**Background**

We build industrial robots and sell them through system integrators, mainly to people who equip car-body and heavy handling lines. They ask for a floor-mounted six-axis robot arm that can carry a welding gun or a large gripper deep into a cell. Our present arms are too short for this.

**Goals**

- Carry 125 kg at a reach of 3,100 mm, measured from the vertical axis to the wrist centre.
- Hold that load with its centre of mass up to 570 mm from the wrist centre (700 N m) and 285 mm off the flange axis (350 N m).
- Move at 100°/s or more on the three main axes, 160°/s on the next two and 220°/s at the flange.
- Reach every bearing around the base, whichever way it turns.
- Repeat a position within ±0.1 mm.
- Let any motor be exchanged on site without removing another.

**Constraints**

- Volume: 800 a year.
- Mass: 1,250 kg at most, including whatever is needed for lifting by a forklift with 150 × 50 mm tines.
- With the arm upright, everything that turns below 900 mm height stays within a 700 mm radius.
- Floor plate: M20 at (±268, ±262) and (±320, ±210) mm; 16 mm pins at (±316, 258).
- Tool face: ISO 9409-1-125-6-M10.
- Existing control cabinet: two size 40 power connectors with 29 contacts, one size 36 signal connector with 48 contacts, and air at 6 bar.
- Forearm and wrist IP67, the rest IP54; 0 to 45 °C.
- If control fails at full speed and load, the three main axes must be stopped mechanically.
- Works cost without the cabinet: €25,000 at most.
- We machine, turn, cut gears, harden, grind round work, weld, form sheet and paint. Gear-flank grinding is bought outside. Suppliers offer castings of all kinds, forgings, extrusions, mouldings, springs and drive components.

**Design reasoning**

**What the reach costs at the shoulder**

I number the axes J1 (vertical) to J6 (flange). The load weighs 1,226 N. With its centre of mass 570 mm past the wrist, it hangs far out from the shoulder, so I start with J2 and J3.

I set J2 312 mm ahead of J1, with an upper arm of 1,075 mm. The forearm is 1,730 mm long and lies 225 mm above the elbow axis. With J2 leaning 76° forward, the reach is 312 + 1,043 + 1,745 = 3,100 mm.

J2 then carries 1,226 N × 3.36 m = 4.1 kN m from the load, and about 4.1 kN m from the links by my mass estimates. That is 8.2 kN m. J3 carries about 4.2 kN m.

A 30 N m servo through 201:1 at 80% gives J2 4.8 kN m. Without help J2 would need 51 N m, a motor size of its own. A counterweight 0.6 m behind the axis would have to weigh about 710 kg, which breaks the mass limit. So I use a spring balancer. It also lets J1, J2 and J3 share one motor size, which serves the cost aim.

The balancer hangs on two trunnion pins in the turret, and its rod pulls on a crank pin 212 mm from J2. With the arm upright, the pin lies in line and the springs give no moment. Leaning either way draws the rod out. Three nested coil springs have 38 N/mm together. They pull 12.4 kN upright and 12.4 + 0.038 × 196 = 19.9 kN at full forward lean. On a lever of 211 mm that is 4.2 kN m, which leaves J2 about 4.0 kN m to hold. At less lean the springs help less, and J2 holds 4.2 kN m at worst, or 3.8 with the load's centre at the tool face.

**Where the wrist motors go**

Motors at the wrist would save shafts and gears. But three of 10 kg, 1.73 m from J3, add 0.5 kN m, and J3 would need 4.7 kN m against its rated 4.4. I put them behind the elbow, where they have almost no lever, and run three nested shafts through the forearm: a 46 mm tube, a 29 mm tube and a 16 mm bar. No wire enters the wrist, which also helps IP67.

Three spur pairs of module 2 share a centre distance of 96 mm: 23/73, 28/68 and 33/63 teeth. The wheels grow away from the motors, so each pinion slides past the wheels before its own: 96 − 70 − 25 = 1 mm, and 96 − 65 − 30 = 1 mm. Any wrist motor comes out alone.

In the wrist, a bevel pair drives the J5 reducer. J6 needs a mitre pair, three spur gears under a side cover and a second mitre pair.

The forearm is aluminium A356-T6 with 11 mm cheeks. Iron would add 28 kg a metre and take J3 to 4.5 kN m. The aluminium outgrows the steel shafts by 11 × 10⁻⁶ × 1,440 × 35 K = 0.55 mm, so the shafts are fixed at the rear and slide in splines at the front.

**Torque and speed at each axis**

All six joints use bought cycloidal reducers with their own main bearings and output seals. The high ratio sits last, so play in the gears before it is divided down.

| Axis | Ratio | Speed at 4,000 rpm | Rated torque | Static need |
|---|---|---|---|---|
| J1 | 175 | 137°/s | 4.2 kN m | none on a level floor |
| J2 | 201 | 119°/s | 4.8 kN m | 4.2 kN m |
| J3 | 185 | 130°/s | 4.4 kN m | 4.2 kN m |
| J4 | 130 | 184°/s | 780 N m | 725 N m with the hand's own weight |
| J5 | 100 | 241°/s | 780 N m | 725 N m, likewise |
| J6 | 55 | 433°/s | 410 N m | 350 N m |

The reducers limit J3 to J6. J1's peak of 10.5 kN m accelerates an estimated 2,800 kg m² at 3.8 rad/s², so it reaches 130°/s in about 0.6 s.

**Castings, gears and small pieces**

Base, turret, upper arm and balancer can are ductile iron sand castings, machined only at their seats. At 800 a year, patterns and cores are affordable, and hollow shapes come without long welds. The upper arm stands to one side of the turret, which leaves the other side free for the J2 and J3 motors. Its walls are 13 mm, and a full wall round the J3 reducer closes the hollow shank. I estimate 100 MPa there at J1's peak, still to be tested.

Elbow casing, forearm, wrist body, tilt housing and covers are A356-T6 sand castings, because they hang far out. The threads of their joints are about two diameters deep.

Gears are 16MnCr5, hobbed or milled and then carburised. I don't send the flanks out for grinding, for cost. Instead the teeth are cut thin enough to absorb the quench: 0.2 mm of backlash in each wrist motor's spur pair. Bevel pairs are set by shims. The price is more noise and earlier wear than ground gears.

Guards, saddles and the connector box are laser-cut sheet. The encoder caps, 4,800 a year, justify a mould.

**Stopping J1 beyond half a turn**

A fixed stop would cost J1 part of the circle. A dog under the turret therefore throws a pawl from one flank of its slot in the base to the other, and J1 gets ±185°. At peak torque the dog pushes with 10.5 kN m / 0.27 m = 39 kN, about 0.1 m above the slot's edge. On a section of 40 × 60 mm that is 160 MPa. In a crash the pawl bends and is replaced. I estimate that it absorbs 8.2 kJ. Full reach and speed bring 6.4 kJ with the load at the tool face, and about 7.2 kJ with it at the brief's offset. But a motor that still drives at its peak adds 1 kJ for every 5.5° that J1 still turns as the pawl bends, which uses up the margin. The pawl needs a larger section, which I must still work out.

J2 has a lug between urethane buffers. J3 has a dowelled block that meets a rib on the arm.

**Leads that twist with J1**

The leads rise through a pipe in J1's centre. They hang free from 107 mm above the floor to a saddle whose mouth is at 661 mm. That makes 185° / 0.554 m = 334° a metre, and torsion-grade cable takes 360. The pipe's two acetal mouths snap in by barbs, since a press fit in metal would loosen in the cold.

From the turret a padded sleeve loops across J2, passes through the upper arm and loops across J3 to a bracket at the forearm's root. The three cabinet connectors and the air port sit in the box and panel at the base's rear.

**Assembly and service**

The order runs from the floor up: base, J1 reducer, turret, J2 reducer, upper arm. The balancer is built aside and pinned on with the arm upright, where it pulls least. Elbow and J3 follow. The shafts are nested on the bench and slid into the forearm. Wrist, wrist motors, guards, connector box and fork pockets come last; the harness is drawn in on the way, before its saddles and plugs go on.

The J2 and J3 motors carry their reducer's input gear on their shafts and draw it out with them, so the arm must be propped first. Without a load the springs can also lift it, with 4.2 kN m at full lean against the links' 4.1 stretched out and far less folded, so a prop from below isn't enough for J2. Its strut is an M20 bar, 270 mm long, that comes with the robot. Behind the balancer's cap its M12 end screws into the rod's tail, and two nuts hold it to a 20 mm plate on the cap's four threads, which blocks the rod both ways. At full lean the bar takes the springs' 19.9 kN, or 5 kN on each M6 screw. Bar, nuts, plate and its four M6 × 35 screws are loose tools; the model shows only the rod's thread.

Upright the rod has no lever, so J2 must lean at least 30° either way, where it has 146 mm. The load comes off first. If the motor fails nearer upright, a hoist holds the stretched forearm at the wrist while 90 V on the motor's brake cores frees it, and lowers the arm forward to 30°. The links' 2.6 kN m there, by my estimate, still outweigh the springs' 2.0.

Grease enters J1 to J3 on the motor's side and leaves by a plug on the output side.

**Check against the brief**

The model below doesn't yet have crash stops for J2 and J3, a strong enough pawl for J1 or a sealed connector box, which holds up its release.

- Reach 3,100 mm: met (3,099.6 by geometry).
- 125 kg at the stated offsets: to be tested. On estimated masses J2 and J6 have a tenth or more in hand, but J4 and J5 only about 7% and J3 about 5%.
- Speeds: met by the ratios; the planned limits are 115°/s or more on J1 to J3, 180°/s on J4 and J5, 260°/s on J6.
- Every bearing from either direction: met, ±185°.
- Repeatability: to be tested. I estimate 3.5 minutes of arc of play at J6, or 0.29 mm at 285 mm off-axis if the load reverses; ±0.1 mm allows 0.2. But a position is repeated from the same side and under the same load, which leaves the play on the same flanks. If reversal counted, one minute at J1 would already make 3,100 × 0.00029 = 0.9 mm, whatever J6 did. This is the target I trust least, above all at J1, and at J6 with the flange axis upright, where no weight closes the play; the test must cover both.
- Motor exchange: met, with 1 mm to spare at the wrist pinions.
- Mass: met, 1,135 kg with four fork pockets.
- Tines: met, the pockets are 170 × 75 mm inside.
- Turning radius: met, 616 mm at a pocket's corner.
- Floor plate, tool face, cabinet connectors and air: met.
- IP67 and IP54: to be tested, but the connector box misses IP54 as drawn. Two of its edges stand 1.5 mm open, and the panel's window leads into the base, which is 8 mm off the floor between its feet. The box needs a gasket and the window a sealed cable entry; neither is in the model yet.
- 0 to 45 °C: to be tested. The sliding shafts and snapped-in bushes serve it.
- Mechanical stops: J1 missed, by my estimate, if its motor still drives; its pawl must be resized for that, and then tested. J2 and J3 missed: theirs catch an overrun, not a full-speed crash with full load. Both need stops that yield as J1's pawl does, sized for that crash's energy, which I must still work out; J2's must yield beyond 76°, or reach is lost. J3's must yield within its present range, because the harness's saddle strikes the upper arm just past either end; full reach needs neither end.
- Works cost: not costed; the pieces must be priced against the €25,000 before release. Two motor sizes, the spring balancer, castings machined only at their seats and unground flanks serve it; the crash stops will add to it.

Two more weak spots: the balancer's springs reach about 800 MPa at full lean, so they are shot-peened and preset, but I have yet to calculate their fatigue life. The foundry must also prove risers and chills on the first large castings.

design.py (build123d, millimetres) builds the pieces and their assembly, and ends with product, the parts list, where each made piece names the folder of its shop programs. Part 1 of 5:

FILE: design.py
"""Six-axis robot, 125 kg at 3,100 mm reach, in its zero pose. The arm points to -x; the large motors are on the +y side."""

from functools import cache
from math import acos, asin, atan, atan2, cos, pi, radians, sin, sqrt, tan
from types import SimpleNamespace as Sizes
from typing import NamedTuple

from build123d import *


PX, NX, PY, NY, PZ, NZ = (1, 0, 0), (-1, 0, 0), (0, 1, 0), (0, -1, 0), (0, 0, 1), (0, 0, -1)
ORIGIN = (0, 0, 0)


class Bore(NamedTuple):
    """A round cut that goes depth into the face at `at`, and clears `over` above it; `way` points out of the face."""
    name: str
    at: tuple
    way: tuple
    d: float
    depth: float = 0
    over: float = 12
    lead: float = 0  # lead-in chamfer: the bore is a fit, H7
    boss: float = 0  # a spigot left standing in the middle


class Flat(NamedTuple):
    """A rectangular face, milled from `over` above it."""
    name: str
    at: tuple
    way: tuple
    length: float
    width: float
    over: float = 12
    r: float = 10


class Holes(NamedTuple):
    """Drilled holes; `tap` is the length of thread, `sink` a counterbore's diameter and its depth below the spots."""
    name: str
    spots: list
    way: tuple
    d: float
    depth: float
    tap: float = 0
    sink: tuple = ()
    pitch: float = 0
    ream: bool = False


def on(at, way=PZ, spin=0):
    """The plane at a point, facing one way, and turned by spin about it."""
    normal = Vector(way).normalized()
    across = Vector(PY if abs(normal.X) > 0.99 else PX)
    across = (across - normal * across.dot(normal)).rotate(Axis(ORIGIN, normal), spin)
    return Plane(at, x_dir=across, z_dir=normal)


def ring(at, way, pcd, angles):
    """Points on a bolt circle."""
    return [tuple(on(at, way, a).from_local_coords((pcd / 2, 0, 0))) for a in angles]


def evenly(count, first=0):
    return [first + 360 / count * k for k in range(count)]


def ahead(at, way, by):
    return tuple(Vector(at) + Vector(way) * by)


# ---- Axes ----
J2_AHEAD, J2_HEIGHT, UPPER_ARM, ELBOW_RISE, FOREARM, HAND = 312, 670, 1075, 225, 1730, 215
J2 = (-J2_AHEAD, 0, J2_HEIGHT)
J3 = ahead(J2, PZ, UPPER_ARM)
WRIST = (J3[0] - FOREARM, 0, J3[2] + ELBOW_RISE)
RANGES = {"J1": [-185, 185], "J2": [-60, 76], "J3": [-80, 221], "J4": [-360, 360], "J5": [-125, 125], "J6": [-360, 360]}

# ---- Shop sizes ----
STOCK, DRAFT = 3, 1  # machining stock and draft of castings
RIDGE = STOCK + 2  # the stock at the parting, on a face that is drafted both ways
PRESS, SLIP = 0.02, 0.04  # a shaft is so much over or under its bore
TIGHT, EASY = 0.08, 0.15  # the same for large bushes and spigots; a bush's bore is opened by what the press closes
K5, K6 = 0.01, 0.005  # a shaft is so much over the bore of its rolling bearing, and a housing so much under its outside
N6, P6 = 0.01, 0.04  # the same for a gear that turns with the outer ring, and for a wide seat in aluminium, which stays tight 40 K warmer
G6 = 0.02  # a journal is so much under an inner ring that floats on it
COARSE = {4: 0.7, 5: 0.8, 6: 1, 8: 1.25, 10: 1.5, 12: 1.75, 16: 2}  # ISO 261 pitches
FINE = 1.5  # pitch of the air fittings and the tool socket
CAP_HEADS = {4: (7, 3), 5: (8.5, 4), 6: (10, 5), 8: (13, 6), 10: (16, 8), 12: (18, 10), 16: (24, 14)}  # ISO 4762 head, key
CORD, GROOVE = 3, Sizes(land=1.5, width=4, depth=2.3)  # O-rings, squeezed 23%
PLUG = Sizes(d=10, pitch=1, length=8, collar=14, height=3, key=5, seat=18)  # DIN 908 M10x1
# Grease nipples, DIN 71412 A
GREASE_NIPPLE_D = 6  # thread, major diameter
GREASE_NIPPLE_DEEP = 5.5  # length of the thread
GREASE_NIPPLE_AF = 7  # hexagon, across flats
GREASE_NIPPLE_BODY = 3  # height of the hexagon
GREASE_NIPPLE_ANGLE = 0  # the head's lean from the thread's axis
GREASE_NIPPLE_Z = 3  # height at which the head's axis leaves the thread's
GREASE_NIPPLE_OUT = 0  # along the head's axis to its foot
GREASE_NIPPLE_HEAD = 6.5  # diameter of the head's bead, which the coupler grips
BONDED = (9, 1, 5.7)  # bonded seal under the M5 heads that stand between two grease rooms: outside, thickness, bore
PLAIN_WASHERS = {6: (12, 1.6, 6.4), 10: (20, 2, 10.5), 12: (24, 2.5, 13)}  # ISO 7089, 300 HV, under heads that bear on aluminium
SHIM, SHIMS = 0.5, {15: 24, 20: 28, 25: 30, 40: 50}  # shim rings, picked to set the play of each bevel pair: nominal thickness; bore and outside
SHAFT_KEY = Sizes(w=5, h=5, length=20, shaft=3, hub=2.3)  # DIN 6885 A
GEAR_KEY = Sizes(w=6, h=6, length=14, shaft=3.5, hub=2.8)  # DIN 6885 A

# ---- Bought servo motors: mounting face on z = 0, shaft toward -z
LARGE = Sizes(name="AC servo motor 5.5 kW, 30 N m, 4000 rpm, with 90 V brake and absolute encoder", size=174, flange=18, length=215,
              spigot=114.3, pcd=200, screw=12, shaft=35, reach=75, key=Sizes(w=10, h=8, length=50, shaft=5, hub=3.3), kg=26)
SMALL = Sizes(name="AC servo motor 2.5 kW, 12 N m, 4000 rpm, with 90 V brake and absolute encoder", size=130, flange=14, length=172,
              spigot=110, pcd=145, screw=8, shaft=24, reach=45, key=Sizes(w=8, h=7, length=32, shaft=4, hub=3.3), kg=10)
SERVO = Sizes(spigot=5, shoulder=8, wall=8, corner=10, draw_tap=22, socket=24, signal=14, socket_height=8, power_back=92, signal_back=52)
CAP = Sizes(d=124, wall=3, flange=4, across=80, height=24, corner=6, fillet=1.5, pcd=104, draft=2)
CAP_RING = Sizes(mean=87, cord=2, width=2.8, depth=1.5)  # O-ring under the cap's wall, squeezed 25%
CAP_SLEEVE = Sizes(d=7.5, bore=4.3, head=11, thick=1)  # pressed into the flange, it carries the screw's preload past the plastic
PLUGS = Sizes(power=30, signal=19, length=30)

# ---- Bought cycloidal reducers: seat on z = 0, output toward +z, but J5's toward -z; of the RV range's sizes, with flanges and inputs made to the robot maker's order
# case and carrier: bolt circle, angles, thread, and the bolt's grip in that part (0: tapped)
# dowel: its diameter, then its angles on the case's and on the carrier's bolt circle; seal: the carrier's O-ring lies round this, outside bolts that pass through grease
J1_BOLTS = [quarter + a for quarter in evenly(4, 45) for a in (-18, -6, 6, 18)]
J5_DOWEL = 90
J5_BOLTS = [a for a in evenly(24)[2:-1] if a != J5_DOWEL]  # none over the cartridge; each face of J5 holds 3600 N m by friction
J6_BOLTS = [a for a in evenly(12) if a % 180]
REDUCERS = {
    "J1": Sizes(ratio=41, rated=4900, kg=(42, 50, 5), d=456, flange=93, body=370, back=8, front=93, carrier=350, out=95, pilot=(270, 4), seal=332,
                input=124, bore=84, case_bolts=(410, J1_BOLTS, 16, 0), out_bolts=(310, evenly(16, 11.25), 16, 80), dowel=(10, [0], [0])),
    "J2": Sizes(ratio=201, rated=5500, kg=(16, 42, 3), d=340, flange=30, body=284, back=20, front=116, carrier=264, out=125, pilot=(150, 5), seal=150,
                input=56, bore=0, case_bolts=(314, evenly(24, 7.5), 12, 30), out_bolts=(226, evenly(18, 10), 16, 0), dowel=(10, [0], [0])),
    "J3": Sizes(ratio=185, rated=4400, kg=(13, 30, 3), d=316, flange=22, body=270, back=28, front=90, carrier=246, out=97, pilot=(140, 6), seal=140,
                input=56, bore=0, case_bolts=(296, evenly(20, 9), 10, 22), out_bolts=(200, evenly(18, 10), 12, 0), dowel=(10, [0], [0])),
    "J4": Sizes(ratio=41, rated=780, kg=(6, 8, 1), d=226, flange=36, body=176, back=28, front=52, carrier=164, out=69, pilot=(110, -4.5), seal=110,
                input=60, bore=36, case_bolts=(204, evenly(12, 15), 8, 26), out_bolts=(146, evenly(8, 22.5), 10, 0), dowel=(8, [180], [0])),
    "J5": Sizes(ratio=41, rated=780, kg=(3, 7.5, 0.5), d=212, flange=12, body=176, back=34, front=30, carrier=160, out=-36, pilot=(90, 5), seal=145,
                input=36, bore=0, case_bolts=(200, evenly(24, 7.5), 6, 12), out_bolts=(136, J5_BOLTS, 8, 50), dowel=(8, [0], [J5_DOWEL])),
    "J6": Sizes(ratio=29, rated=410, kg=(3.5, 2.7, 0.2), d=180, flange=34, body=130, back=4, front=36, carrier=118, out=39, pilot=(50, 4), seal=50,
                input=30, bore=0, case_bolts=(160, J6_BOLTS, 8, 25), out_bolts=(100, evenly(8, 22.5), 8, 0), dowel=(8, [75], [90])),
}
DOWELS = {8: 20, 10: 24, 12: 40, 25: 80}  # ISO 2338 and ISO 8735, m6: diameter, length
DIAMOND = (0.7, 1.7)  # a reducer's dowel is a diamond pin, so that it does not fight the spigot: its rhombus along and across the radius, in diameters
# Grease goes in on the motor's side, and along these ways past the discs and main bearings to a plug on the output's side: circle, angles, diameter
GREASE_WAYS = {"J1": (240, evenly(3, 105), 20), "J2": (110, evenly(3, 30), 20), "J3": (114, [270], 9)}
CASE_MARKS = {"J1": NX, "J2": NX, "J3": PY, "J4": PX, "J6": PX}  # the side of each case that bears its axis's zero mark
INPUT_BOLT = Sizes(length=40, web=20, hole=13.5, head=20)  # draws the input gear of J2 and of J3 against its motor's shoulder
END_WALL, CAM = 4, Sizes(rise=10, width=8)  # the case's wall round the input, and the cam that locates the input


def bolt_circle(bolts, at, way):
    return ring(at, way, bolts[0], bolts[1])


def motor_seat(name, motor, at, way):
    """Spigot seat and four threads of a servo motor's flange."""
    return [Bore(f"{name} motor spigot", at, way, motor.spigot, SERVO.spigot + 1, lead=1),
            Holes(f"{name} motor screws", ring(at, way, motor.pcd, evenly(4, 45)), way, motor.screw, 2 * motor.screw + 5, tap=2 * motor.screw + 1)]


def grease_ports(spots, way, depth):
    return Holes("grease ports", spots, way, PLUG.d, depth, tap=PLUG.length + 2, sink=(PLUG.seat, 0), pitch=PLUG.pitch)


def taper_port(spot, way, depth):
    """A grease port in a cast face, for a DIN 906 plug"""
    return Holes("taper port", [spot], way, PLUG.d, depth, tap=PLUG.length + 3, pitch=PLUG.pitch)


def nipple_hole(spot, way, depth, sink=()):
    return Holes("grease nipple", [spot], way, GREASE_NIPPLE_D, depth, tap=8 + (sink[1] if sink else 0), sink=sink)


def dowel_holes(axis, part, at, way):
    """The reamed hole for the one dowel that clocks a reducer's case or carrier about its spigot"""
    r = REDUCERS[axis]
    pcd, angles = (r.case_bolts[0], r.dowel[1]) if part == "case" else (r.out_bolts[0], r.dowel[2])
    return Holes(f"{axis} {part} dowel", ring(at, way, pcd, angles), way, r.dowel[0], DOWELS[r.dowel[0]] / 2 + 0.5, ream=True)


def zero_mark(spot, way):
    """A drilled dot; the two of an axis stand in line at its zero"""
    return Holes("zero mark", [spot], way, 4, 2)


def ring_groove(spigot):
    return Bore("O-ring groove", ORIGIN, NZ, spigot + 2 * (GROOVE.land + GROOVE.width), GROOVE.depth, over=0, boss=spigot + 2 * GROOVE.land)


# ---- Ball bearings, clearance C3: bore, outside, width
BEARINGS = {"6004": (20, 42, 12), "6805": (25, 37, 7), "6808": (40, 52, 7), "6908": (40, 62, 12), "6812": (60, 78, 10), "6816": (80, 100, 10)}
# Shaft seals, DIN 3760 where they are 7 or more wide: bore, outside, width
LIP_SEAL, SUPPORT_SEAL, FOREARM_SEAL, J4_WHEEL_SEAL, J5_WHEEL_SEAL = (80, 100, 10), (80, 95, 8), (60, 75, 8), (40, 50, 4), (25, 35, 4)
PINION_SEAL, MITRE_SEAL, EYE_SEAL, WIPER = (40, 68, 7), (25, 32, 4), (55, 68, 8), (50, 58, 4)
LIP = 0.55  # a seal's lip is moulded so much under its shaft, a side
CIRCLIPS = {20: Sizes(groove=19, t=1.2, width=1.3, band=2.6, lug=4, wide=4, hole=2, gap=3.6),
            40: Sizes(groove=37.5, t=1.75, width=1.85, band=4.4, lug=6, wide=5, hole=2.5, gap=5.6)}  # DIN 471

# ---- Cable saddles: each squeezes the harness's padded sleeve by 2
SADDLE = Sizes(t=2, r=2, width=48, inside=38, foot=28, pitch=76)
TWIN_SPREAD = 36  # the twin saddle holds two bundles side by side, so far apart


def saddle_threads(seats, tap=8, spread=0):
    return [Holes("saddle screws", ring(at, way, SADDLE.pitch + spread, evenly(2, spin)), way, 6, tap + 3, tap=tap) for at, way, spin in seats]


# ---- Base ----
BASE = Sizes(length=706, width=590, corner=26, relief=8, plate=36, foot=112, pad=45, skirt=290, neck=228, shoulder=162, top=210,
             deck=178, wall=17, tunnel=340, tunnel_top=166, rear=357, hump=214, hump_from=262)
HUMP_RIBS = Sizes(y=(-135, 135), t=16, foot=200, top=204)
BASE_THREADS = Sizes(x=322, z=(76, 122))
ANCHORS = [(sx * x, sy * y, BASE.pad) for sx in (1, -1) for sy in (1, -1) for x, y in ((268, 262), (320, 210))]  # for M20
LOCATORS = [(sx * 316, 258, 0) for sx in (1, -1)]  # reamed, for the pins of the floor plate and of the mastering fixture
PIPE = Sizes(d=81, track=30, bore=68, relief=70, flange=100, thick=8, length=189)  # the relief takes the barbs of both bushes
CABLE_BUSH = Sizes(length=25, head=100, thick=8, bore=62, tail=64)  # a flared mouth at each end of the pipe; the upper one roofs the seal
# A bush snaps in by barbed fingers, which stand back from the leads: the upper one under the step in the pipe, the lower one over the base's deck, whose cast underside the sloping flank takes up
FINGERS = Sizes(count=12, slot=5, length=20, grip=20, room=0.2, barb=0.4, back=0.7, lead=(0.8, 3))  # back: the run of the catching flank; lead: rise and length
# J1's hard stop: a dog under the turret throws a pawl from one flank of its slot to the other, so that the axis passes 180 degrees both ways
PAWL = Sizes(at=(0, 254, 45), t=40, width=60, length=254, tail=30, lean=28, pin=25, play=0.2, puller=(16, 24))
BUTTRESS = Sizes(outline=[(-128, 196, 8), (128, 196, 8), (118, 294, 10), (-118, 294, 10)], top=120, throat=44, slot=42)  # the slot is open below, and drains
# A screw with a wide washer, on a seat milled into the buttress, keeps the pawl's pin in its blind hole
KEEPER = Sizes(z=PAWL.at[2] + 22, seat=291, width=36, run_out=31.5, play=0.2, washer=(30, 4, 9))
J1_DOG = Sizes(at=(0, -270, 305), d=60, seat=68, length=83, boss=116)
J1_DRAIN = Sizes(way=ring(ORIGIN, PZ, 2, [135])[0], r=124, z=193, d=16)  # from the room under the reducer out through the neck
PIPE_Z = BASE.top - REDUCERS["J1"].pilot[1] - PIPE.thick
PANEL_BOLTS = [(BASE.rear, y, z) for y in (-158, 158) for z in (45, 150)]
BASE_CUTS = [
    *[Flat("foot", (sx * (BASE.length - BASE.foot) / 2, sy * (BASE.width - BASE.foot) / 2, 0), NZ, BASE.foot + 12, BASE.foot + 12) for sx in (1, -1) for sy in (1, -1)],
    Bore("reducer face", (0, 0, BASE.top), PZ, 2 * BASE.neck + 6),
    Bore("reducer pilot", (0, 0, BASE.top), PZ, REDUCERS["J1"].pilot[0], 5, lead=1),
    Bore("pipe seat", (0, 0, BASE.top - 5), PZ, PIPE.flange, BASE.top - 5 - PIPE_Z, lead=1),
    Bore("cable way", (0, 0, PIPE_Z), PZ, PIPE.bore, PIPE_Z - BASE.deck + 2, lead=0.5),
    Flat("panel face", (BASE.rear, 0, BASE.hump / 2), PX, BASE.tunnel + 30, BASE.hump + 10),
    Holes("anchor holes", ANCHORS, PZ, 24, BASE.pad + STOCK + 1),
    Holes("carrier bolts", bolt_circle(REDUCERS["J1"].out_bolts, (0, 0, BASE.top), PZ), PZ, 16, 44, tap=38),
    Holes("panel screws", PANEL_BOLTS, PX, 8, 22, tap=16),
    *[Holes("equipment threads", [ahead((BASE_THREADS.x, 0, z), way, BASE.tunnel / 2 + 1) for z in BASE_THREADS.z], way, 12, 19, tap=15) for way in (NY, PY)],
    dowel_holes("J1", "carrier", (0, 0, BASE.top), PZ),
    Holes("locating holes", LOCATORS, NZ, 16, 20, ream=True),
    Holes("pawl pin", [(0, KEEPER.seat - KEEPER.play, PAWL.at[2])], PY, PAWL.pin, DOWELS[PAWL.pin], ream=True),
    Holes("keeper screw", [(0, KEEPER.seat, KEEPER.z)], PY, 8, 22, tap=19),
    Bore("grease well", ahead((0, 0, BASE.top - 5), J1_DRAIN.way, J1_DRAIN.r), PZ, J1_DRAIN.d, BASE.top - J1_DRAIN.z),
    taper_port(ahead((0, 0, J1_DRAIN.z), J1_DRAIN.way, BASE.neck), J1_DRAIN.way, BASE.neck - J1_DRAIN.r),
    zero_mark((-BASE.neck + 1, 0, BASE.top - 8), NX),
]
# The box is screwed to the panel's top and far edges, and has play at the other two; it slides on over a chamfer
BOX = Sizes(width=470, height=196, depth=84, t=2, r=2, seam=0.2, y=15, z=105, play=1.5, lead=1, hole=6)
PANEL = Sizes(t=12, corner=3, window=(180, 120), window_at=(-35, -15), air=(176, 6), earth=(208, 6), signal=(190, 52), saddles=[(95, -48), (95, 48)])
BOX_EARTH = (420, BOX.y + BOX.width / 2, 22)  # the box's own earth stud
EARTH = Sizes(nut=6.8, washer=(15, 0.8, 8.4), lug=(14, 1, 8.4), barrel=(6, 12, 21), bolts=(35, 25))  # M8 studs, serrated washers and ring lugs
EARTH_BAR = Sizes(at=(169, -81), length=96, width=9, height=12, ways=9, pitch=8, hole=5, screws=84)  # on a bare patch of the panel, a way for each core
BOX_SCREWS, BOX_END_SCREWS = (-200, 0, 200), (-87, 6)  # along the top, and in the sockets' end: none faces the floor
SOCKET = Sizes(hole=61, flange=69.9, t=3.2, pitch=55.6, d=63.5, height=22, inside=16, x=401, z=(70, 152))  # MS3102 shell 40: two for power, on the far end
SIGNAL = Sizes(hole=54, flange=63.5, t=3.2, pitch=49.2, d=57, height=22, inside=16)  # MS3102 shell 36, on the panel
BATTERY = Sizes(length=116, width=34, depth=50, flange=(150, 50), t=5, x=404, y=-120, screws=(136, 36), lid_screws=128, cell=(26, 50))

# ---- Turret ----
TURRET = Sizes(bottom=305, r=275, rim=350, deck=385, ledge=322, near=-375, far=278, cheek=-25, cheek_back=15, ring=185, ring_back=45,
               motor_face=90, motor_boss=196, ear=-341, inner_ear=-39, ear_thick=31, ear_r=48, pad=3, well=32)
J1_GEAR = Sizes(module=3, wheel=94, pinion=22, z=332, width=30, pilot=4, pcd=104, room=300, ceiling=368, backlash=0.15)
J1_MOTOR = (0, J1_GEAR.module * (J1_GEAR.wheel + J1_GEAR.pinion) / 2, 408)
J2_SEAT, J2_MOTOR = ahead(J2, PY, TURRET.cheek), ahead(J2, PY, TURRET.motor_face)
TRUNNION, CRANK = (314, -190, 636), 212
BALANCER_WAY = tuple((Vector(J2[0] - TRUNNION[0], 0, J2[2] - TRUNNION[2])).normalized())
CRANK_PIN = ahead((J2[0], TRUNNION[1], J2[2]), BALANCER_WAY, -CRANK)
PIVOT = Sizes(head=100, thick=12, seat=50, journal=40, pcd=76, length=52, shoulder=30, grease=41, dust_ring=5)
PIVOT_FACES = [((TRUNNION[0], TURRET.ear - TURRET.ear_thick, TRUNNION[2]), NY), ((TRUNNION[0], TURRET.inner_ear + TURRET.ear_thick, TRUNNION[2]), PY)]
EAR_FACES = [(ahead(at, way, -TURRET.ear_thick), tuple(-Vector(way))) for at, way in PIVOT_FACES]
# Outlines as (x, z, corner radius)
CHEEK = [(-262, 330, 8), (245, 330, 8), (245, 540, 40), (372, 596, 45), (366, 690, 45), (236, 702, 60), (-140, 790, 20), (-330, 790, 8), (-345, 490, 8)]
ARCH = [(-105, 385, 8), (105, 385, 8), (105, 585, 60), (-105, 585, 60)]
NEAR_WALL = [(-40, 322, 8), (246, 322, 8), (246, 436, 20), (376, 640, 52), (306, 708, 52), (82, 466, 30), (-40, 456, 8)]
# The cheek's front leg is a cored box, for the sideways loads of J1's starts and stops; its core leaves by two windows in the back
LEG = Sizes(outline=[(-264, 330, 8), (-112, 330, 8), (-112, 575, 40), (-215, 680, 30), (-290, 680, 8), (-290, 400, 30)], back=66,
            room=[(-250, 356, 12), (-216, 356, 12), (-196, 386, 12), (-140, 386, 14), (-140, 572, 12), (-158, 586, 5), (-200, 528, 80), (-262, 500, 12)], room_y=(2, 40), windows=[(-200, 420, 22), (-178, 500, 18)])
CHEEK_PADS = [(-268, 428, 40, 72), (-135, 480, 40, 64)]  # x, z, length, height
NEAR_LEDGE, FAR_LEDGE, NEAR_DECK, FAR_DECK = (-136, 0, 388), (-180, 200, 366), (-208, -215), (176, 205)
BALANCER_BED = [(-25, 385, 0), (-25, 800, 0), (-342, 800, 0), (-342, 452, 10), (-278, 400, 20), (-215, 400, 5), (-205, 385, 5)]  # (y, z)
EAR_GUSSET = Sizes(outline=[(-350, 392, 0), (-222, 392, 0), (-350, 544, 0)], x=(218, 240))
TURRET_PADS = [(125, 442, 100, 48, [(-25, 0), (25, 0)]), (222, 486, 36, 80, [(0, -22), (0, 22)])]  # x, z, length, height, M12 threads
J1_PAD = Sizes(half=94, y=268)
TURRET_BAYS = [(-62, 62, 100, 208, 384), (-62, 62, -208, -100, 368), (100, 208, -62, 0, 368), (-192, -100, -62, 0, 368)]  # x, y, ceiling
TURRET_POCKETS = [(-120, -5, -345, -100, 368), (-190, -100, -197, -100, 368), (-72, 72, 100, 252, 384),
                  (-92, 92, 100, 246, 348), (-164, -118, 100, 250, 348), (118, 184, 100, 250, 348)]
UNDER_BED = Sizes(outline=[(-345, 280, 0), (-60, 280, 0), (-60, 367, 0), (-222, 367, 10), (-232, 380, 10), (-286, 380, 20), (-345, 428, 10)], x=(-20, 226))
DOG = Sizes(radius=210, angles=(24, 38), d=40, overrun=2, y=55)  # J2's hard stop, a lug whose two ends lie so many degrees ahead of the arm's line
BUFFER = Sizes(d=40, height=20, stud=8, stud_length=14, y=(-4, 37), lug=[(-60, -60, 6), (0, -60, 6), (0, 23, 4), (-30, 23, 6)], lug_back=57)
BUFFERS = [(ahead((J2[0] - DOG.radius * sin(a), y, J2[2] + DOG.radius * cos(a)), way, -DOG.d / 2 - BUFFER.height), way)
           for nose, end, side in zip(DOG.angles, RANGES["J2"], (-1, 1)) for a in [radians(nose + end + side * DOG.overrun)]
           for way in [(side * cos(a), 0, side * sin(a))] for y in BUFFER.y]
POCKET = Sizes(width=190, height=95, wall=10, r=12, length=128, z=355, bolt_z=346, pitch=25, access=20)
POCKETS = [((x, TURRET.near, POCKET.bolt_z), NY) for x in (-69, 181)] + [((x, TURRET.far, POCKET.bolt_z), PY) for x in (-114, 136)]
POCKET_BOLTS = {way: [ahead(at, PX, k * POCKET.pitch) for at, w in POCKETS if w == way for k in (-1, 0, 1)] for way in (NY, PY)}
GUARD = Sizes(t=6, r=6, outline=[(-181, 413), (-10, 406), (-10, 467), (-155, 507)], lip=52, screws=[(-22, 418), (-22, 438)])
J1_BOLT_Z = 346
DECK_SADDLE = ((-70, -130, TURRET.deck), PZ, 0)
TWIN_SADDLE = ((TWIN_SPREAD / 2, TURRET.cheek_back, 685), PY, 0)  # high on the cheek's back, over the J1 pipe: all the leads hang from it
TURRET_GREASE = {PZ: [(96, 58, TURRET.deck - 4)], PY: ring(ahead(J2, PY, TURRET.ring_back - 1), PY, 236, (90, 270))}
TURRET_CUTS = [
    Holes("J1 case bolts", bolt_circle(REDUCERS["J1"].case_bolts, (0, 0, J1_BOLT_Z), PZ), PZ, 17.5, J1_BOLT_Z - TURRET.bottom + 8, sink=(26, 0)),
    Bore("J1 reducer face", (0, 0, TURRET.bottom), NZ, 2 * TURRET.r + 6),
    Bore("J1 reducer pilot", (0, 0, TURRET.bottom), NZ, REDUCERS["J1"].body, REDUCERS["J1"].back + 1, lead=1),
    dowel_holes("J1", "case", (0, 0, TURRET.bottom), NZ),
    Bore("dog face", J1_DOG.at, NZ, J1_DOG.boss + 8),
    Bore("dog seat", J1_DOG.at, NZ, J1_DOG.d, J1_DOG.seat, lead=1),
    Bore("pipe seal seat", (0, 0, J1_GEAR.ceiling), NZ, LIP_SEAL[1], LIP_SEAL[2] + 0.5, lead=1),
    Bore("pipe way", (0, 0, J1_GEAR.ceiling), NZ, LIP_SEAL[0] + 6, TURRET.deck - J1_GEAR.ceiling + 3),
    Flat("J1 motor face", J1_MOTOR, PZ, 2 * J1_PAD.half + 12, 2 * J1_PAD.half + 12),
    *motor_seat("J1", LARGE, J1_MOTOR, PZ),
    Bore("J1 pinion room", J1_MOTOR, PZ, 78, 84),
    Bore("J1 draw bolt room", J1_MOTOR, PZ, 30, 96),
    grease_ports(TURRET_GREASE[PZ], PZ, 18),
    taper_port((-125, -55, TURRET.deck), PZ, 22),
    *saddle_threads([DECK_SADDLE]),
    *saddle_threads([TWIN_SADDLE], spread=TWIN_SPREAD),
    Bore("J2 reducer face", J2_SEAT, NY, 2 * TURRET.ring + 4),
    Bore("J2 reducer pilot", J2_SEAT, NY, REDUCERS["J2"].body, REDUCERS["J2"].back + 2, lead=1),
    Holes("J2 case bolts", bolt_circle(REDUCERS["J2"].case_bolts, J2_SEAT, NY), NY, 12, TURRET.ring_back - TURRET.cheek + 2, tap=24),
    dowel_holes("J2", "case", J2_SEAT, NY),
    Bore("J2 motor face", J2_MOTOR, PY, 1.4 * TURRET.motor_boss),
    *motor_seat("J2", LARGE, J2_MOTOR, PY),
    Bore("J2 shaft way", J2_MOTOR, PY, 90, 36),
    grease_ports(TURRET_GREASE[PY], PY, 34),
    *[cut for at, way in PIVOT_FACES for cut in (
        Bore("pivot pin face", at, way, PIVOT.head + 6, over=26),
        Bore("pivot pin seat", at, way, PIVOT.seat, TURRET.ear_thick + 1, lead=1),
        Holes("pivot pin screws", ring(at, way, PIVOT.pcd, evenly(4, 45)), way, 8, 22, tap=17))],
    *[Flat("ear face", at, way, 2 * TURRET.ear_r + 4, 2 * TURRET.ear_r + 4, over=STOCK + 1) for at, way in EAR_FACES],
    Flat("near pocket pads", (55, TURRET.near, POCKET.bolt_z), NY, 400, 56),
    Flat("far pocket pads", (10, TURRET.far, POCKET.bolt_z), PY, 400, 72),
    *[Holes("pocket bolts", spots, way, 12, 22, tap=18) for way, spots in POCKET_BOLTS.items()],
    Holes("equipment threads", [(x + u, TURRET.near - TURRET.pad, z + v) for x, z, _, _, taps in TURRET_PADS for u, v in taps], NY, 12, 24, tap=18),
    Holes("guard screws", [(x, TURRET.near, z) for x, z in GUARD.screws], NY, 8, 21, tap=17),
    *[Holes("buffer stud", [at], way, BUFFER.stud, 21, tap=16) for at, way in BUFFERS],
]

# ---- Balancer: origin on the trunnions, z toward the arm
CAN = Sizes(r=143, wall=12, rear=-205, dome=108, land=3, dome_depth=36, floor=14, opening=140, flange_from=240, front=275, square=290, corner=95,
            boss=84, trunnion=147, spigot=266, pcd=300, seam=-160, lug=(40, 26, 6, 88, -75), lug_reach=132)
CAN_BOLTS = [quarter + a for quarter in evenly(4, 45) for a in (-8, 8)]
END_PLATE = Sizes(thick=35, spigot=6, recess=256, depth=10, guide=65)
CAN_CAP = Sizes(d=170, t=6, pcd=154)
ROD = Sizes(d=50, thread=30, pitch=2, from_=-140, to=327, front=34, rear=44, relief=4, root=27, end=26, nose=15, tail=18, flats=22)
ROD_LOCK = Sizes(d=8, length=10, key=4, z=ROD.to + 43)  # ISO 4026; it bears on the rod's plain nose, at whatever angle the thread comes tight
GUIDE = Sizes(flange=90, thick=15, length=100, chamber=53, chamber_from=4)
SPRING_PLATE = Sizes(d=256, thick=25, steps=[(208, 0, 5), (166, 5, 10), (130, 10, 16)])  # the end plate has the same steps
# They are hot coiled, with ground ends, shot peened and preset
SPRINGS = {"outer": Sizes(d=250, wire=20, coils=7.5, free=770), "middle": Sizes(d=200, wire=16, coils=9, free=750), "inner": Sizes(d=158, wire=13, coils=11, free=660)}
SPRING_FROM = {which: ROD.from_ + seat for which, (_, seat, _) in zip(SPRINGS, SPRING_PLATE.steps)}
SPRING_TO = {which: CAN.front + END_PLATE.depth - seat for which, (_, seat, _) in zip(SPRINGS, SPRING_PLATE.steps)}
EYE = Sizes(d=100, width=46, neck=60, bearing=(55, 68, 25), seal=13, nipple=(15, 48, 0), z=(Vector(CRANK_PIN) - Vector(TRUNNION)).length)
# The crank pin's seat is pressed in and takes the shear; its shoulder takes the bolt's 120 kN on 800 mm2. lead: the taper that opens the seals' lips, rise and length
CRANK_SHAFT = Sizes(head=100, thick=18, journal=48, seat=40, seat_length=42, lead=(1.5, 3.2))
BUSH = Sizes(d=46, flange=58, thick=3.8, length=20)
NUT = Sizes(across=46, height=15)  # ISO 8675 M30x2
CAN_CUTS = [
    Bore("front face", (0, 0, CAN.front), PZ, 350),
    Bore("end plate seat", (0, 0, CAN.front), PZ, CAN.spigot, END_PLATE.spigot + 2, lead=1),
    Holes("end plate bolts", ring((0, 0, CAN.front), PZ, CAN.pcd, CAN_BOLTS), PZ, 12, 42, tap=26),
    Bore("cap face", (0, 0, CAN.rear), NZ, 2 * CAN.dome + 20),
    Holes("cap screws", ring((0, 0, CAN.rear), NZ, CAN_CAP.pcd, evenly(4, 45)), NZ, 6, 21, tap=17),
    *[cut for way in (PX, NX) for cut in (
        Bore("trunnion face", ahead(ORIGIN, way, CAN.trunnion), way, CAN.boss + 8),
        Bore("trunnion bore", ahead(ORIGIN, way, CAN.trunnion), way, BUSH.d, 22, lead=1))],
]
END_PLATE_CUTS = [
    Holes("bolt holes", ring((0, 0, END_PLATE.thick), PZ, CAN.pcd, CAN_BOLTS), PZ, 13.5, END_PLATE.thick + 12, sink=(20, 13)),
    Bore("guide face", (0, 0, END_PLATE.thick), PZ, GUIDE.flange + 16),
    Bore("spigot end", (0, 0, -END_PLATE.spigot), NZ, CAN.spigot + 12),
    Bore("joint face", ORIGIN, NZ, 350, boss=CAN.spigot - EASY),
    *[Bore("spring seat", (0, 0, END_PLATE.depth - top), NZ, END_PLATE.recess, top - seat, boss=d) for d, seat, top in SPRING_PLATE.steps[::-1]],
    Bore("guide way", (0, 0, -END_PLATE.spigot), NZ, END_PLATE.guide + 1, END_PLATE.spigot + END_PLATE.depth),
    Bore("guide seat", (0, 0, END_PLATE.thick), PZ, END_PLATE.guide, END_PLATE.thick - END_PLATE.depth + 1, lead=1),
]

# ---- Upper arm: origin on J2 ----
ARM = Sizes(face=-275, parting=-205, wall=13, hub=190, elbow=160, lug=55, lug_face=-166, lug_back=-85, flat=152, hollow=(70, 1030), hollow_rear=955,
            slot=(52, 78, 16), core_hole=56, boss=40, boss_height=5)
ARM_OUTLINE = [(0, 0, ARM.hub), (268, 335, -230), (558, 660, -520), (0, UPPER_ARM, ARM.elbow), (386, 740, 600), (86, 170, 300)]  # arcs (x, z, radius)
ARM_SIDE = [(-208, -200, 0), (-75, -200, 0), (-75, 150, 20), (-31, 196, 20), (-50, 315, 0), (-126, 635, 0), (-146, 690, 150), (-150, 785, 200),
            (-180, 900, 100), (-181, 995, 80), (-214, 1080, 200), (-234, 1250, 0), (ARM.face, 1250, 0), (ARM.face, 165, 60), (-208, 30, 60)]  # (y, z, radius)
LUG_POCKETS = [(180, 44, 15), (178, -58, 15)]
LUG_DIMPLE = Sizes(circle=(174, -64, 14), depth=3)
ARM_SLOTS = [(-88, 368), (-82, 735)]
ARM_BOSSES = [(38, 868), (16, 758), (-184, 754), (-189, 304), (-189, 200), (-172, 872)]
TAPPED_BOSSES = ARM_BOSSES[2:]
RIM_BOSS, INNER_BOSS = Sizes(x=-172, z=10, r=15, face=-228), Sizes(x=44, z=835, r=18, face=-150)
SHOULDER_DISH = [(0, -175, 0), (80, -175, 6), (92, -195, 4), (138, -195, 6), (142, -203, 3), (168, -203, 4), (174, -290, 0), (0, -290, 0)]  # (r, y)
ELBOW_DISH = Sizes(outer=294, inner=250, steps=(3, 7))
J3_SEAT = (0, -143, 0)
J3_WELL = REDUCERS["J3"].body + 6  # the reducer's case turns in it; a full wall round it closes the hollow shank
J3_STOP = Sizes(inner=170, outer=202, t=20, pitch=42, span=34, dowel=12, rib_top=-146, overrun=1)  # a dowelled block on the casing meets a rib on the arm while the harness's saddle is still clear
STOP_ANGLE = 90 + sum(RANGES["J3"]) / 2
RIB_SPAN = 360 + RANGES["J3"][0] - RANGES["J3"][1] - 2 * J3_STOP.overrun - J3_STOP.span
STOP_HOLES, STOP_PINS = ([((J3_STOP.inner + J3_STOP.outer) / 2, k * J3_STOP.pitch) for k in row] for row in ((-1, 0, 1), (-0.5, 0.5)))
ARM_J2 = (0, TURRET.cheek - REDUCERS["J2"].out, 0)
ARM_J3 = (0, J3_SEAT[1] - REDUCERS["J3"].out, UPPER_ARM)
ARM_PIN = (CRANK_PIN[0] - J2[0], ARM.lug_face, CRANK_PIN[2] - J2[2])
CLAMP = Sizes(t=8, width=124, height=122, screws=(84, -34), slot=(44, 9, -28), saddle=(SADDLE.pitch, 36))
CLAMPS = [((-36, ARM.face, 166), 180), ((-88, ARM.face, 900), 0)]
ARM_GATE = (ARM_OUTLINE[-1][0] - ARM_OUTLINE[-1][2], ARM.parting, 450)
BOLT_RELIEFS = Holes("J2 bolt reliefs", bolt_circle(REDUCERS["J2"].out_bolts, ARM_J2, PY), PY, 21, 6)  # drilled; they take the heads of the screws that hold the casting on the mill
ARM_CUTS = [
    Flat("stub of the gate", ahead(ahead(ARM_GATE, NX, 11.5), PY, 18), NY, 24, 70, over=80),
    Bore("J2 carrier face", ARM_J2, PY, REDUCERS["J2"].body + 8, over=80),
    Bore("J2 carrier pilot", ARM_J2, PY, REDUCERS["J2"].pilot[0], 8, lead=1),
    taper_port((0, SHOULDER_DISH[0][1], -GREASE_WAYS["J2"][0] / 2), NY, 21),
    Bore("J2 bolt head room", (0, -73, 0), PY, REDUCERS["J2"].d + 10, over=45),
    Bore("J3 carrier face", ARM_J3, PY, J3_WELL, over=62),
    Bore("J3 carrier pilot", ARM_J3, PY, REDUCERS["J3"].pilot[0], 32, lead=1),
    Holes("J2 carrier bolts", bolt_circle(REDUCERS["J2"].out_bolts, (0, SHOULDER_DISH[2][1], 0), NY), NY, 17.5, 50, sink=(26, 17)),
    Holes("J3 carrier bolts", bolt_circle(REDUCERS["J3"].out_bolts, (0, ARM.face + ELBOW_DISH.steps[1], UPPER_ARM), NY), NY, 13.5, 35, sink=(20, 13)),
    dowel_holes("J2", "carrier", ARM_J2, PY),
    dowel_holes("J3", "carrier", ARM_J3, PY),
    zero_mark((2 - ARM.hub, -84, 0), NX),
    zero_mark((0, -245, UPPER_ARM + ARM.elbow - 1), PZ),
    Holes("equipment threads", [(x, ARM.face - ARM.boss_height, z) for x, z in TAPPED_BOSSES], NY, 10, 13, tap=10),
    Bore("crank pin face", ARM_PIN, NY, 84, over=6),
    Bore("crank pin seat", ARM_PIN, NY, CRANK_SHAFT.seat, CRANK_SHAFT.seat_length + 2, lead=0.5),
    Holes("crank pin bolt", [ahead(ARM_PIN, PY, CRANK_SHAFT.seat_length + 2)], NY, 16, 40, tap=30),
    Holes("clamp screws", [ahead(ahead(at, PX, s * CLAMP.screws[0] / 2), PZ, CLAMP.screws[1] * cos(radians(spin))) for at, spin in CLAMPS for s in (-1, 1)], NY, 8, 21, tap=17),
]

# ---- Elbow casing: origin on J3 ----
ELBOW = Sizes(ring=166, ring_back=-113, motor_boss=184, boss_thick=30, rear=-113, back=-114, front=-223, flange=125, plate=137, plate_thick=30, lobe_wall=10,
              side=-141, web=26, room=156, belly=94, floor=31, pilot=160, pilot_depth=15)
ELBOW_CUP = [(0, -140), (146, -140), (146, -119), (136, -84), (81, -14), (0, -14)]  # (r, y)
CUP_RIBS = Sizes(outline=[(0, -124, 0), (146, -124, 0), (146, -100, 8), (90, -18, 0), (0, -18, 0)], z=(-58, 58), t=18)  # (x, y)
ELBOW_ROOM = [(0, -190), (132, -190), (128, -104), (120, -88), (64, -30), (42, -26), (42, 45), (0, 45)]  # (r, y)
ELBOW_WEB = [(-222, 40, 30), (-120, -60, 8), (-40, 130, 8), (-78, 186, 8), (-86, 196, 6), (-86, 222, 6), (-150, 222, 6), (-150, 186, 6), (-222, 160, 40)]
ELBOW_RIB = [(-200, 130, 8), (-85, -15, 8), (0, 80, 8), (-112, 200, 8), (-200, 200, 8)]
ELBOW_WALL = [(-220, 60, 8), (-120, -40, 8), (-104, -24, 8), (-198, 70, 8), (-198, 150, 8), (-220, 150, 8)]
ELBOW_HAUNCH = [(-132, 136, 4), (-80, 136, 4), (-80, 206, 4), (-121, 206, 4), (-132, 178, 4)]  # (y, z): it blends the web into the gearbox
# Flanks are not ground after hardening, so each gear's teeth are cut thin by its `backlash`. Of a wrist pair's 0.2, growth in the quench takes 0.07 at most,
# ovality 0.04 and the forearm's spigot 0.05; of J1's 0.3 they take 0.13, 0.07 and 0.05
SPUR = Sizes(module=2, centres=96, width=14, backlash=0.1)
# The wheels grow away from the motors, so that each pinion passes the wheels before its own with 1 to spare, and any motor comes out alone in any pose
# z: the wheel's face from the motor face; room and depth: the pinion's bore in the casing; angle: where the motor sits round the forearm's axis
SPURS = {"J4": Sizes(wheel=73, pinion=23, z=68, room=56, depth=97, angle=135, **vars(SPUR)),
         "J5": Sizes(wheel=68, pinion=28, z=50, room=66, depth=80, angle=45, **vars(SPUR)),
         "J6": Sizes(wheel=63, pinion=33, z=33, room=76, depth=63, angle=-45, **vars(SPUR))}
GEARBOX, ELBOW_FRONT = (ELBOW.rear, 0, ELBOW_RISE), (ELBOW.front, 0, ELBOW_RISE)
WRIST_MOTORS = {axis: ring(GEARBOX, PX, 2 * SPUR.centres, [pair.angle])[0] for axis, pair in SPURS.items()}
ROOT_BOLTS = (220, [quarter + a for quarter in evenly(4) for a in (-12, 12)], 12, 25)
ROOT_DOWEL = Sizes(d=10, length=DOWELS[10], angle=90)
BRACKET = Sizes(t=6, r=6, width=94, x=-311, y=-82, z=217, upright=32, reach=124, screws=44, screw_z=21, saddle=96, air=(34, 44), tool=(-34, 44))
ELBOW_GREASE = {PY: ring((0, -60, 0), PY, 216, (0, 90)), PX: [(ELBOW.rear - 2, -54, ELBOW_RISE - 40)]}
STOP_BOLTS, STOP_DOWELS = ([tuple(on(J3_SEAT, NY, STOP_ANGLE).from_local_coords(spot)) for spot in row] for row in (STOP_HOLES, STOP_PINS))
ELBOW_PAD = Sizes(x=-160, length=26, width=84, top=358, pitch=58)
# A plate on two struts keeps the motors' leads off the upper arm; (x, z)
ELBOW_GUARD = Sizes(y=-8, strut=22, screws=[(-178, 34), (-130, -14)], reach=84,
                    outline=[(-275, -14, 6), (-275, -58, 12), (-175, -142, 12), (-130, -134, 6), (-140, -104, 6), (-222, -36, 12), (-222, -14, 6)])
GUARD_SEATS = [(x, ELBOW_GUARD.y, z) for x, z in ELBOW_GUARD.screws]
ELBOW_CUTS = [
    Bore("J3 reducer face", J3_SEAT, NY, 2 * ELBOW.ring + 4),
    Bore("J3 reducer pilot", J3_SEAT, NY, REDUCERS["J3"].body, REDUCERS["J3"].back + 2, lead=1),
    Holes("J3 case bolts", bolt_circle(REDUCERS["J3"].case_bolts, J3_SEAT, NY), NY, 10, 23, tap=20.5),
    dowel_holes("J3", "case", J3_SEAT, NY),
    Flat("stop block face", (-155, J3_SEAT[1], 68), NY, 130, 138),
    Holes("stop bolts", STOP_BOLTS, NY, 12, 30, tap=23),
    Holes("stop dowels", STOP_DOWELS, NY, J3_STOP.dowel, DOWELS[J3_STOP.dowel] - J3_STOP.t, ream=True),
    Holes("equipment threads", [(ELBOW_PAD.x, s * ELBOW_PAD.pitch / 2, ELBOW_PAD.top) for s in (-1, 1)], PZ, 10, 20, tap=15),
    Flat("J3 motor face", ORIGIN, PY, ELBOW.motor_boss + 10, ELBOW.motor_boss + 10),
    *motor_seat("J3", LARGE, ORIGIN, PY),
    grease_ports(ELBOW_GREASE[PY], PY, 30),
    *[Bore("guard seat", spot, PY, 38) for spot in GUARD_SEATS],
    Holes("guard screws", GUARD_SEATS, PY, 8, 21, tap=17),
    *[Flat(f"{axis} motor face", at, PX, SMALL.size + 2, SMALL.size + 2, r=22) for axis, at in WRIST_MOTORS.items()],
    *[cut for axis, at in WRIST_MOTORS.items() for cut in (*motor_seat(axis, SMALL, at, PX), Bore(f"{axis} pinion room", at, PX, SPURS[axis].room, SPURS[axis].depth))],
    grease_ports(ELBOW_GREASE[PX], PX, ELBOW.floor + STOCK + 2),
    taper_port((-184, 0, ELBOW_RISE + ELBOW.flange), PZ, 36),
    Bore("forearm face", ELBOW_FRONT, NX, 2 * ELBOW.flange + 6),
    Bore("gear room", ELBOW_FRONT, NX, ELBOW.room, ELBOW.rear - ELBOW.front - ELBOW.floor),
    Bore("forearm pilot", ELBOW_FRONT, NX, ELBOW.pilot, ELBOW.pilot_depth, lead=1),
    Bore("J6 wheel bearing", ahead(GEARBOX, NX, ELBOW.floor), NX, BEARINGS["6805"][1] - K6, BEARINGS["6805"][2], lead=0.5),
    Bore("bearing relief", ahead(GEARBOX, NX, ELBOW.floor), NX, 32, BEARINGS["6805"][2] + 2),
    Holes("forearm bolts", bolt_circle(ROOT_BOLTS, ELBOW_FRONT, NX), NX, 12, 31, tap=26),
    Holes("forearm dowel", ring(ELBOW_FRONT, NX, ROOT_BOLTS[0], [ROOT_DOWEL.angle]), NX, ROOT_DOWEL.d, ROOT_DOWEL.length / 2, ream=True),
]

# ---- Forearm: z from its root forward, y down ----
J4_SEAT = 283  # behind the wrist centre
TUBE = Sizes(length=FOREARM + ELBOW.front - J4_SEAT, r=75, flats=134, inside=56, spigot=14, root_cone=(96, 80), collar=115, collar_length=39,
             cone=(108, 46), throat=35, pads=(168, 344, 986), pad=(26, 84, 78), pad_pitch=58, bead=(12, 68.5), keel=(76, 71))
BULKHEAD = Sizes(face=TUBE.length - 46, t=16, ports=TUBE.length - 30)  # with its seal, it closes the J4 reducer's grease room
ROOT_SEAL = 6  # floor of the seal's seat in the root

BRACKET_PAD = (BRACKET.y, ELBOW_RISE - BRACKET.z - BRACKET.screw_z, ELBOW.front - BRACKET.x)
TUBE_CUTS = [
    Holes("root bolts", bolt_circle(ROOT_BOLTS, ORIGIN, NZ), NZ, 13.5, ROOT_BOLTS[3] + STOCK + 1),
    Bore("collar face", (0, 0, TUBE.length), PZ, 2 * TUBE.collar + 6),
    Bore("J4 reducer pilot", (0, 0, TUBE.length), PZ, REDUCERS["J4"].body, REDUCERS["J4"].back + 2, lead=1),
    Holes("J4 case bolts", bolt_circle(REDUCERS["J4"].case_bolts, (0, 0, TUBE.length), PZ), PZ, 8, 21, tap=16),
    dowel_holes("J4", "case", (0, 0, TUBE.length), PZ),
    Bore("bulkhead seal", (0, 0, BULKHEAD.face), PZ, FOREARM_SEAL[1], FOREARM_SEAL[2] + 1, lead=1),
    *[taper_port(ahead((0, 0, BULKHEAD.ports), way, TUBE.collar), way, 34) for way in (PX, PY)],
    Bore("flange back", (0, 0, ROOT_BOLTS[3]), PZ, 2 * ELBOW.flange + 6, over=2 * STOCK, boss=2 * (TUBE.root_cone[0] - STOCK - 1)),
    Bore("spigot end", (0, 0, -TUBE.spigot), NZ, ELBOW.pilot + 12),
    Bore("root face", ORIGIN, NZ, 2 * ELBOW.flange + 6, over=TUBE.spigot + 1, boss=ELBOW.pilot - EASY),
    ring_groove(ELBOW.pilot),
    Bore("J4 wheel bearing", (0, 0, -TUBE.spigot), NZ, BEARINGS["6812"][1] - K6, BEARINGS["6812"][2], lead=0.5),
    Bore("root seal", (0, 0, BEARINGS["6812"][2] - TUBE.spigot), NZ, FOREARM_SEAL[1], TUBE.spigot + ROOT_SEAL - BEARINGS["6812"][2], lead=0.5),
    Holes("dowel hole", ring(ORIGIN, PZ, ROOT_BOLTS[0], [ROOT_DOWEL.angle]), NZ, ROOT_DOWEL.d, ROOT_DOWEL.length / 2 + 1, ream=True),
    Holes("equipment threads", [(s * TUBE.pad_pitch / 2, -TUBE.pad[2], z) for z in TUBE.pads for s in (-1, 1)], NY, 10, 20, tap=15),
    Holes("bracket screws", [ahead(BRACKET_PAD, PZ, s * BRACKET.screws / 2) for s in (-1, 1)], NX, 6, 17, tap=13),
]
# Nested drive shafts: stock diameter, wall, ground rear seat and its length, rear end from the motor face, front end behind the wrist centre
# Each is keyed and pressed into its wheel. Its front end slides in a greased involute spline (module, teeth, length): the warm forearm grows 0.5 more than it does
# The hubs are broached to size and then hardened; the shaft's teeth are hobbed thin by `play`, half on each flank, which leaves room for the quench
SHAFTS = {"J4": Sizes(d=46, wall=5, end=45, seat=32, rear=94, front=317, spline=(1, 44, 28), play=0.1),
          "J5": Sizes(d=29, wall=5, end=28, seat=26, rear=66, front=112, spline=(1, 27, 32), play=0.1),
          "J6": Sizes(d=16, wall=0, end=15, seat=26, rear=38, front=86, spline=(0.8, 18, 24), play=0.08)}
SPLINE = Sizes(run_out=14, fillet=3, lead=1.5, spare=4)  # spare: room ahead of the J4 shaft's end
HUB_TOOTH = Sizes(addendum=0.5, dedendum=1.2, overrun=0.04)  # in modules; its tip stays clear of the hob's root fillet, and the broach's flank overruns it
J4_HUB = 60  # the J4 reducer's input reaches so far behind its seat
STEADY = Sizes(d=18.7, length=24)  # halfway along the J6 shaft, running dry in the J5 tube, so that the shaft does not whirl

# ---- Wrist: origin on the wrist centre
BODY = Sizes(neck=53, head=56, disc=85, disc_from=26, side=-54, rings=[(56.5, 132), (60, 164)], ring_step=3.5, cone=60, flange=85, flange_from=187, bore=86, port=56)
WRIST_FACE = (J4_SEAT - REDUCERS["J4"].out, 0, 0)
DRUM = Sizes(r=114, inner=98, from_=56, step=66, seat=88, to=100, gap=0.5)  # the cover clamps the reducer's flange, and clears the rim by gap
J5_SEAT, J5_FACE = (0, DRUM.seat, 0), (0, DRUM.seat + REDUCERS["J5"].out, 0)
NOSE = Sizes(face=-156, r=90, length=18, tail=(36, -92), sweep=82, disc_sweep=89, gear_room=60)
GEAR_CASE = Sizes(face=-84, back=-58, cover=-115, wall=7, room=45, gasket=0.5, ports=(-112, 4),
                  outline=[(-155, -62, 10), (34, -62, 8), (62, -34, 8), (62, 34, 8), (34, 62, 8), (-155, 62, 10)],
                  screws=[(x, s * z) for x, z in ((-140, 53), (-85, 53), (-32, 53), (43, 38)) for s in (-1, 1)])
BRIDGE = [(-150, -68, 6), (-112, -62, 12), (-72, -8, 6), (-72, 8, 6), (-112, 62, 12), (-150, 68, 6)]
BRIDGE_PLAN = [(-149, -66, 3), (-NOSE.sweep, -66, 3), (-NOSE.sweep, 14, 3), (-NOSE.disc_sweep, 20, 3), (-NOSE.disc_sweep, 70, 3), (-149, 70, 3)]  # (x, y), clear of the wrist body's sweep
DRUM_GUSSET = [(-150, -48, 6), (-50, -96, 6), (-50, 96, 6), (-150, 48, 6)]
ROUND_COVER = Sizes(outside=[(114, 0, 0), (113, 12, 3), (94, 14, 3), (92, 34, 5), (62, 48, 8), (0, 48, 0)], inside=[(83, 0, 0), (82, 31, 3), (58, 41, 6), (0, 41, 0)],
                    room=(172, 21))  # bored, 2 clear of the reducer's nose
TRAIN = Sizes(module=2, gear=24, idler=36, from_=87, width=14, hub=31, backlash=0.08)
CROSS = TRAIN.module * (TRAIN.gear + TRAIN.idler)  # between the two cross shafts
MITRE = Sizes(module=3, addendum=0.8, dedendum=1.15, backlash=0.08, root=1)  # straight stub teeth; each hardened pair is shimmed to 0.06 at its tightest spot
SMALL_MITRE = Sizes(teeth=17, front=17.5, back=29, shoulder=31, hub=45)
MITRE_SHAFT = Sizes(needle=(25, 32, 20), needle_from=80, seal_to=106, spline_from=82, end=108, bore=18, cap=(5, 1))  # on two ball bearings and a needle bearing
LARGE_MITRE = Sizes(teeth=27, front=30, back=46, shoulder=50, hub=58, spline_from=110, shank=142, bore=20)
SLEEVE = Sizes(from_=36, to=84, collar=62, thick=3, pcd=68, grip=20)
# J5's support bearing: its outer ring is shut in between a shoulder and the side cover; its inner ring floats on the trunnion, as the reducer locates the axis
SUPPORT = Sizes(journal=BEARINGS["6816"][0] - G6, seal_floor=21, lead=(2, 5.5))
CARTRIDGE = Sizes(from_=50, rear_bearing=108, seal=128, flange=110, thick=8, pilot=4, pcd=98)
IDLER_PIN = Sizes(head=26, spacer=4, spigot=12, length=4, screw_seat=97)
TOOL = Sizes(d=160, back=180, rim=8, thick=20, pcd=125, recess=80, depth=8, dowel=10)  # ISO 9409-1-125-6-M10
BODY_CUTS = [
    Bore("flange face", WRIST_FACE, PX, 2 * BODY.flange + 6),
    Bore("cartridge collar", WRIST_FACE, PX, CARTRIDGE.flange + 1, CARTRIDGE.thick),
    Bore("cartridge seat", ahead(WRIST_FACE, NX, CARTRIDGE.thick), PX, BODY.bore, WRIST_FACE[0] - CARTRIDGE.thick - 26, lead=1),
    Holes("flange bolts", bolt_circle(REDUCERS["J4"].out_bolts, WRIST_FACE, PX), PX, 11, WRIST_FACE[0] - BODY.flange_from + STOCK + 1),
    Bore("flange back", (BODY.flange_from, 0, 0), NX, 2 * BODY.flange + 6, over=2 * STOCK, boss=2 * BODY.cone + 4),
    dowel_holes("J4", "carrier", WRIST_FACE, PX),
    Holes("cartridge screws", ring(ahead(WRIST_FACE, NX, CARTRIDGE.thick), PX, CARTRIDGE.pcd, evenly(4, 45)), PX, 5, 15, tap=12),
    Bore("J5 carrier face", J5_FACE, PY, 2 * BODY.disc + 12),
    Bore("J5 carrier pilot", J5_FACE, PY, REDUCERS["J5"].pilot[0], 26, lead=1),
    Holes("J5 carrier bolts", bolt_circle(REDUCERS["J5"].out_bolts, J5_FACE, PY), PY, 8, 20, tap=17),
    dowel_holes("J5", "carrier", J5_FACE, PY),
    zero_mark((WRIST_FACE[0] - 18, BODY.flange, 0), PY),
    zero_mark((0, J5_FACE[1] - 8, -BODY.disc), NZ),
    taper_port((0, -10, -BODY.head), NZ, 18),
    Bore("trunnion face", (0, BODY.side, 0), NY, 2 * BODY.head + 6),
    Bore("trunnion seat", (0, BODY.side, 0), NY, BODY.port, 30, lead=1),
    Holes("trunnion screws", ring((0, BODY.side, 0), NY, SLEEVE.pcd, evenly(4, 45)), NY, 5, 15, tap=12),
]
NOSE_FACE, CASE_FACE, OUTER_CROSS = (NOSE.face, 0, 0), (0, GEAR_CASE.face, 0), (-CROSS, 0, 0)
HAND_PORT = (-CROSS, 40, -70)  # on a boss
TILT_CUTS = [
    Bore("rim", (0, DRUM.to - DRUM.gap, 0), PY, 2 * DRUM.r + 6),
    Bore("J5 flange room", (0, DRUM.to, 0), PY, REDUCERS["J5"].d + 1, DRUM.to - DRUM.seat),
    Bore("J5 reducer pilot", J5_SEAT, PY, REDUCERS["J5"].body, DRUM.seat - DRUM.from_ + 3, lead=1),
    Holes("J5 case bolts", bolt_circle(REDUCERS["J5"].case_bolts, J5_SEAT, PY), PY, 6, 19, tap=16.5),
    dowel_holes("J5", "case", J5_SEAT, PY),
    zero_mark((0, DRUM.step + 10, -DRUM.r), NZ),
    Flat("gear case face", (-47, GEAR_CASE.face, 0), NY, 240, 140),
    Bore("support bearing", CASE_FACE, NY, BEARINGS["6816"][1] - P6, BEARINGS["6816"][2], lead=1),
    Bore("support seal", ahead(CASE_FACE, PY, BEARINGS["6816"][2]), NY, SUPPORT_SEAL[1], SUPPORT.seal_floor - BEARINGS["6816"][2], lead=0.5),
    Bore("trunnion way", CASE_FACE, NY, SUPPORT_SEAL[0] + 6, 28),
    Bore("sleeve collar", ahead(CASE_FACE, NX, CROSS), NY, SLEEVE.collar + 1, SLEEVE.thick),
    Bore("sleeve seat", (-CROSS, GEAR_CASE.face + SLEEVE.thick, 0), NY, BODY.port, 68, lead=0.5),
    Holes("idler screw", [ahead(CASE_FACE, NX, CROSS / 2)], NY, 8, 21, tap=18.5, sink=(IDLER_PIN.spigot, IDLER_PIN.length + 0.5)),
    Holes("cover screws", [(x, GEAR_CASE.face, z) for x, z in GEAR_CASE.screws], NY, 5, 15, tap=12),
    taper_port(HAND_PORT, NZ, 54),
    Bore("J6 reducer face", NOSE_FACE, NX, 2 * NOSE.r + 6),
    Bore("J6 reducer pilot", NOSE_FACE, NX, REDUCERS["J6"].body, REDUCERS["J6"].back + 0.5, lead=0.5),
    Bore("mitre room", NOSE_FACE, NX, NOSE.gear_room, 40),
    Holes("J6 case bolts", bolt_circle(REDUCERS["J6"].case_bolts, NOSE_FACE, NX), NX, 8, 20, tap=17),
    dowel_holes("J6", "case", NOSE_FACE, NX),
]
SIDE_COVER_DEPTH = GEAR_CASE.face - GEAR_CASE.gasket - GEAR_CASE.cover
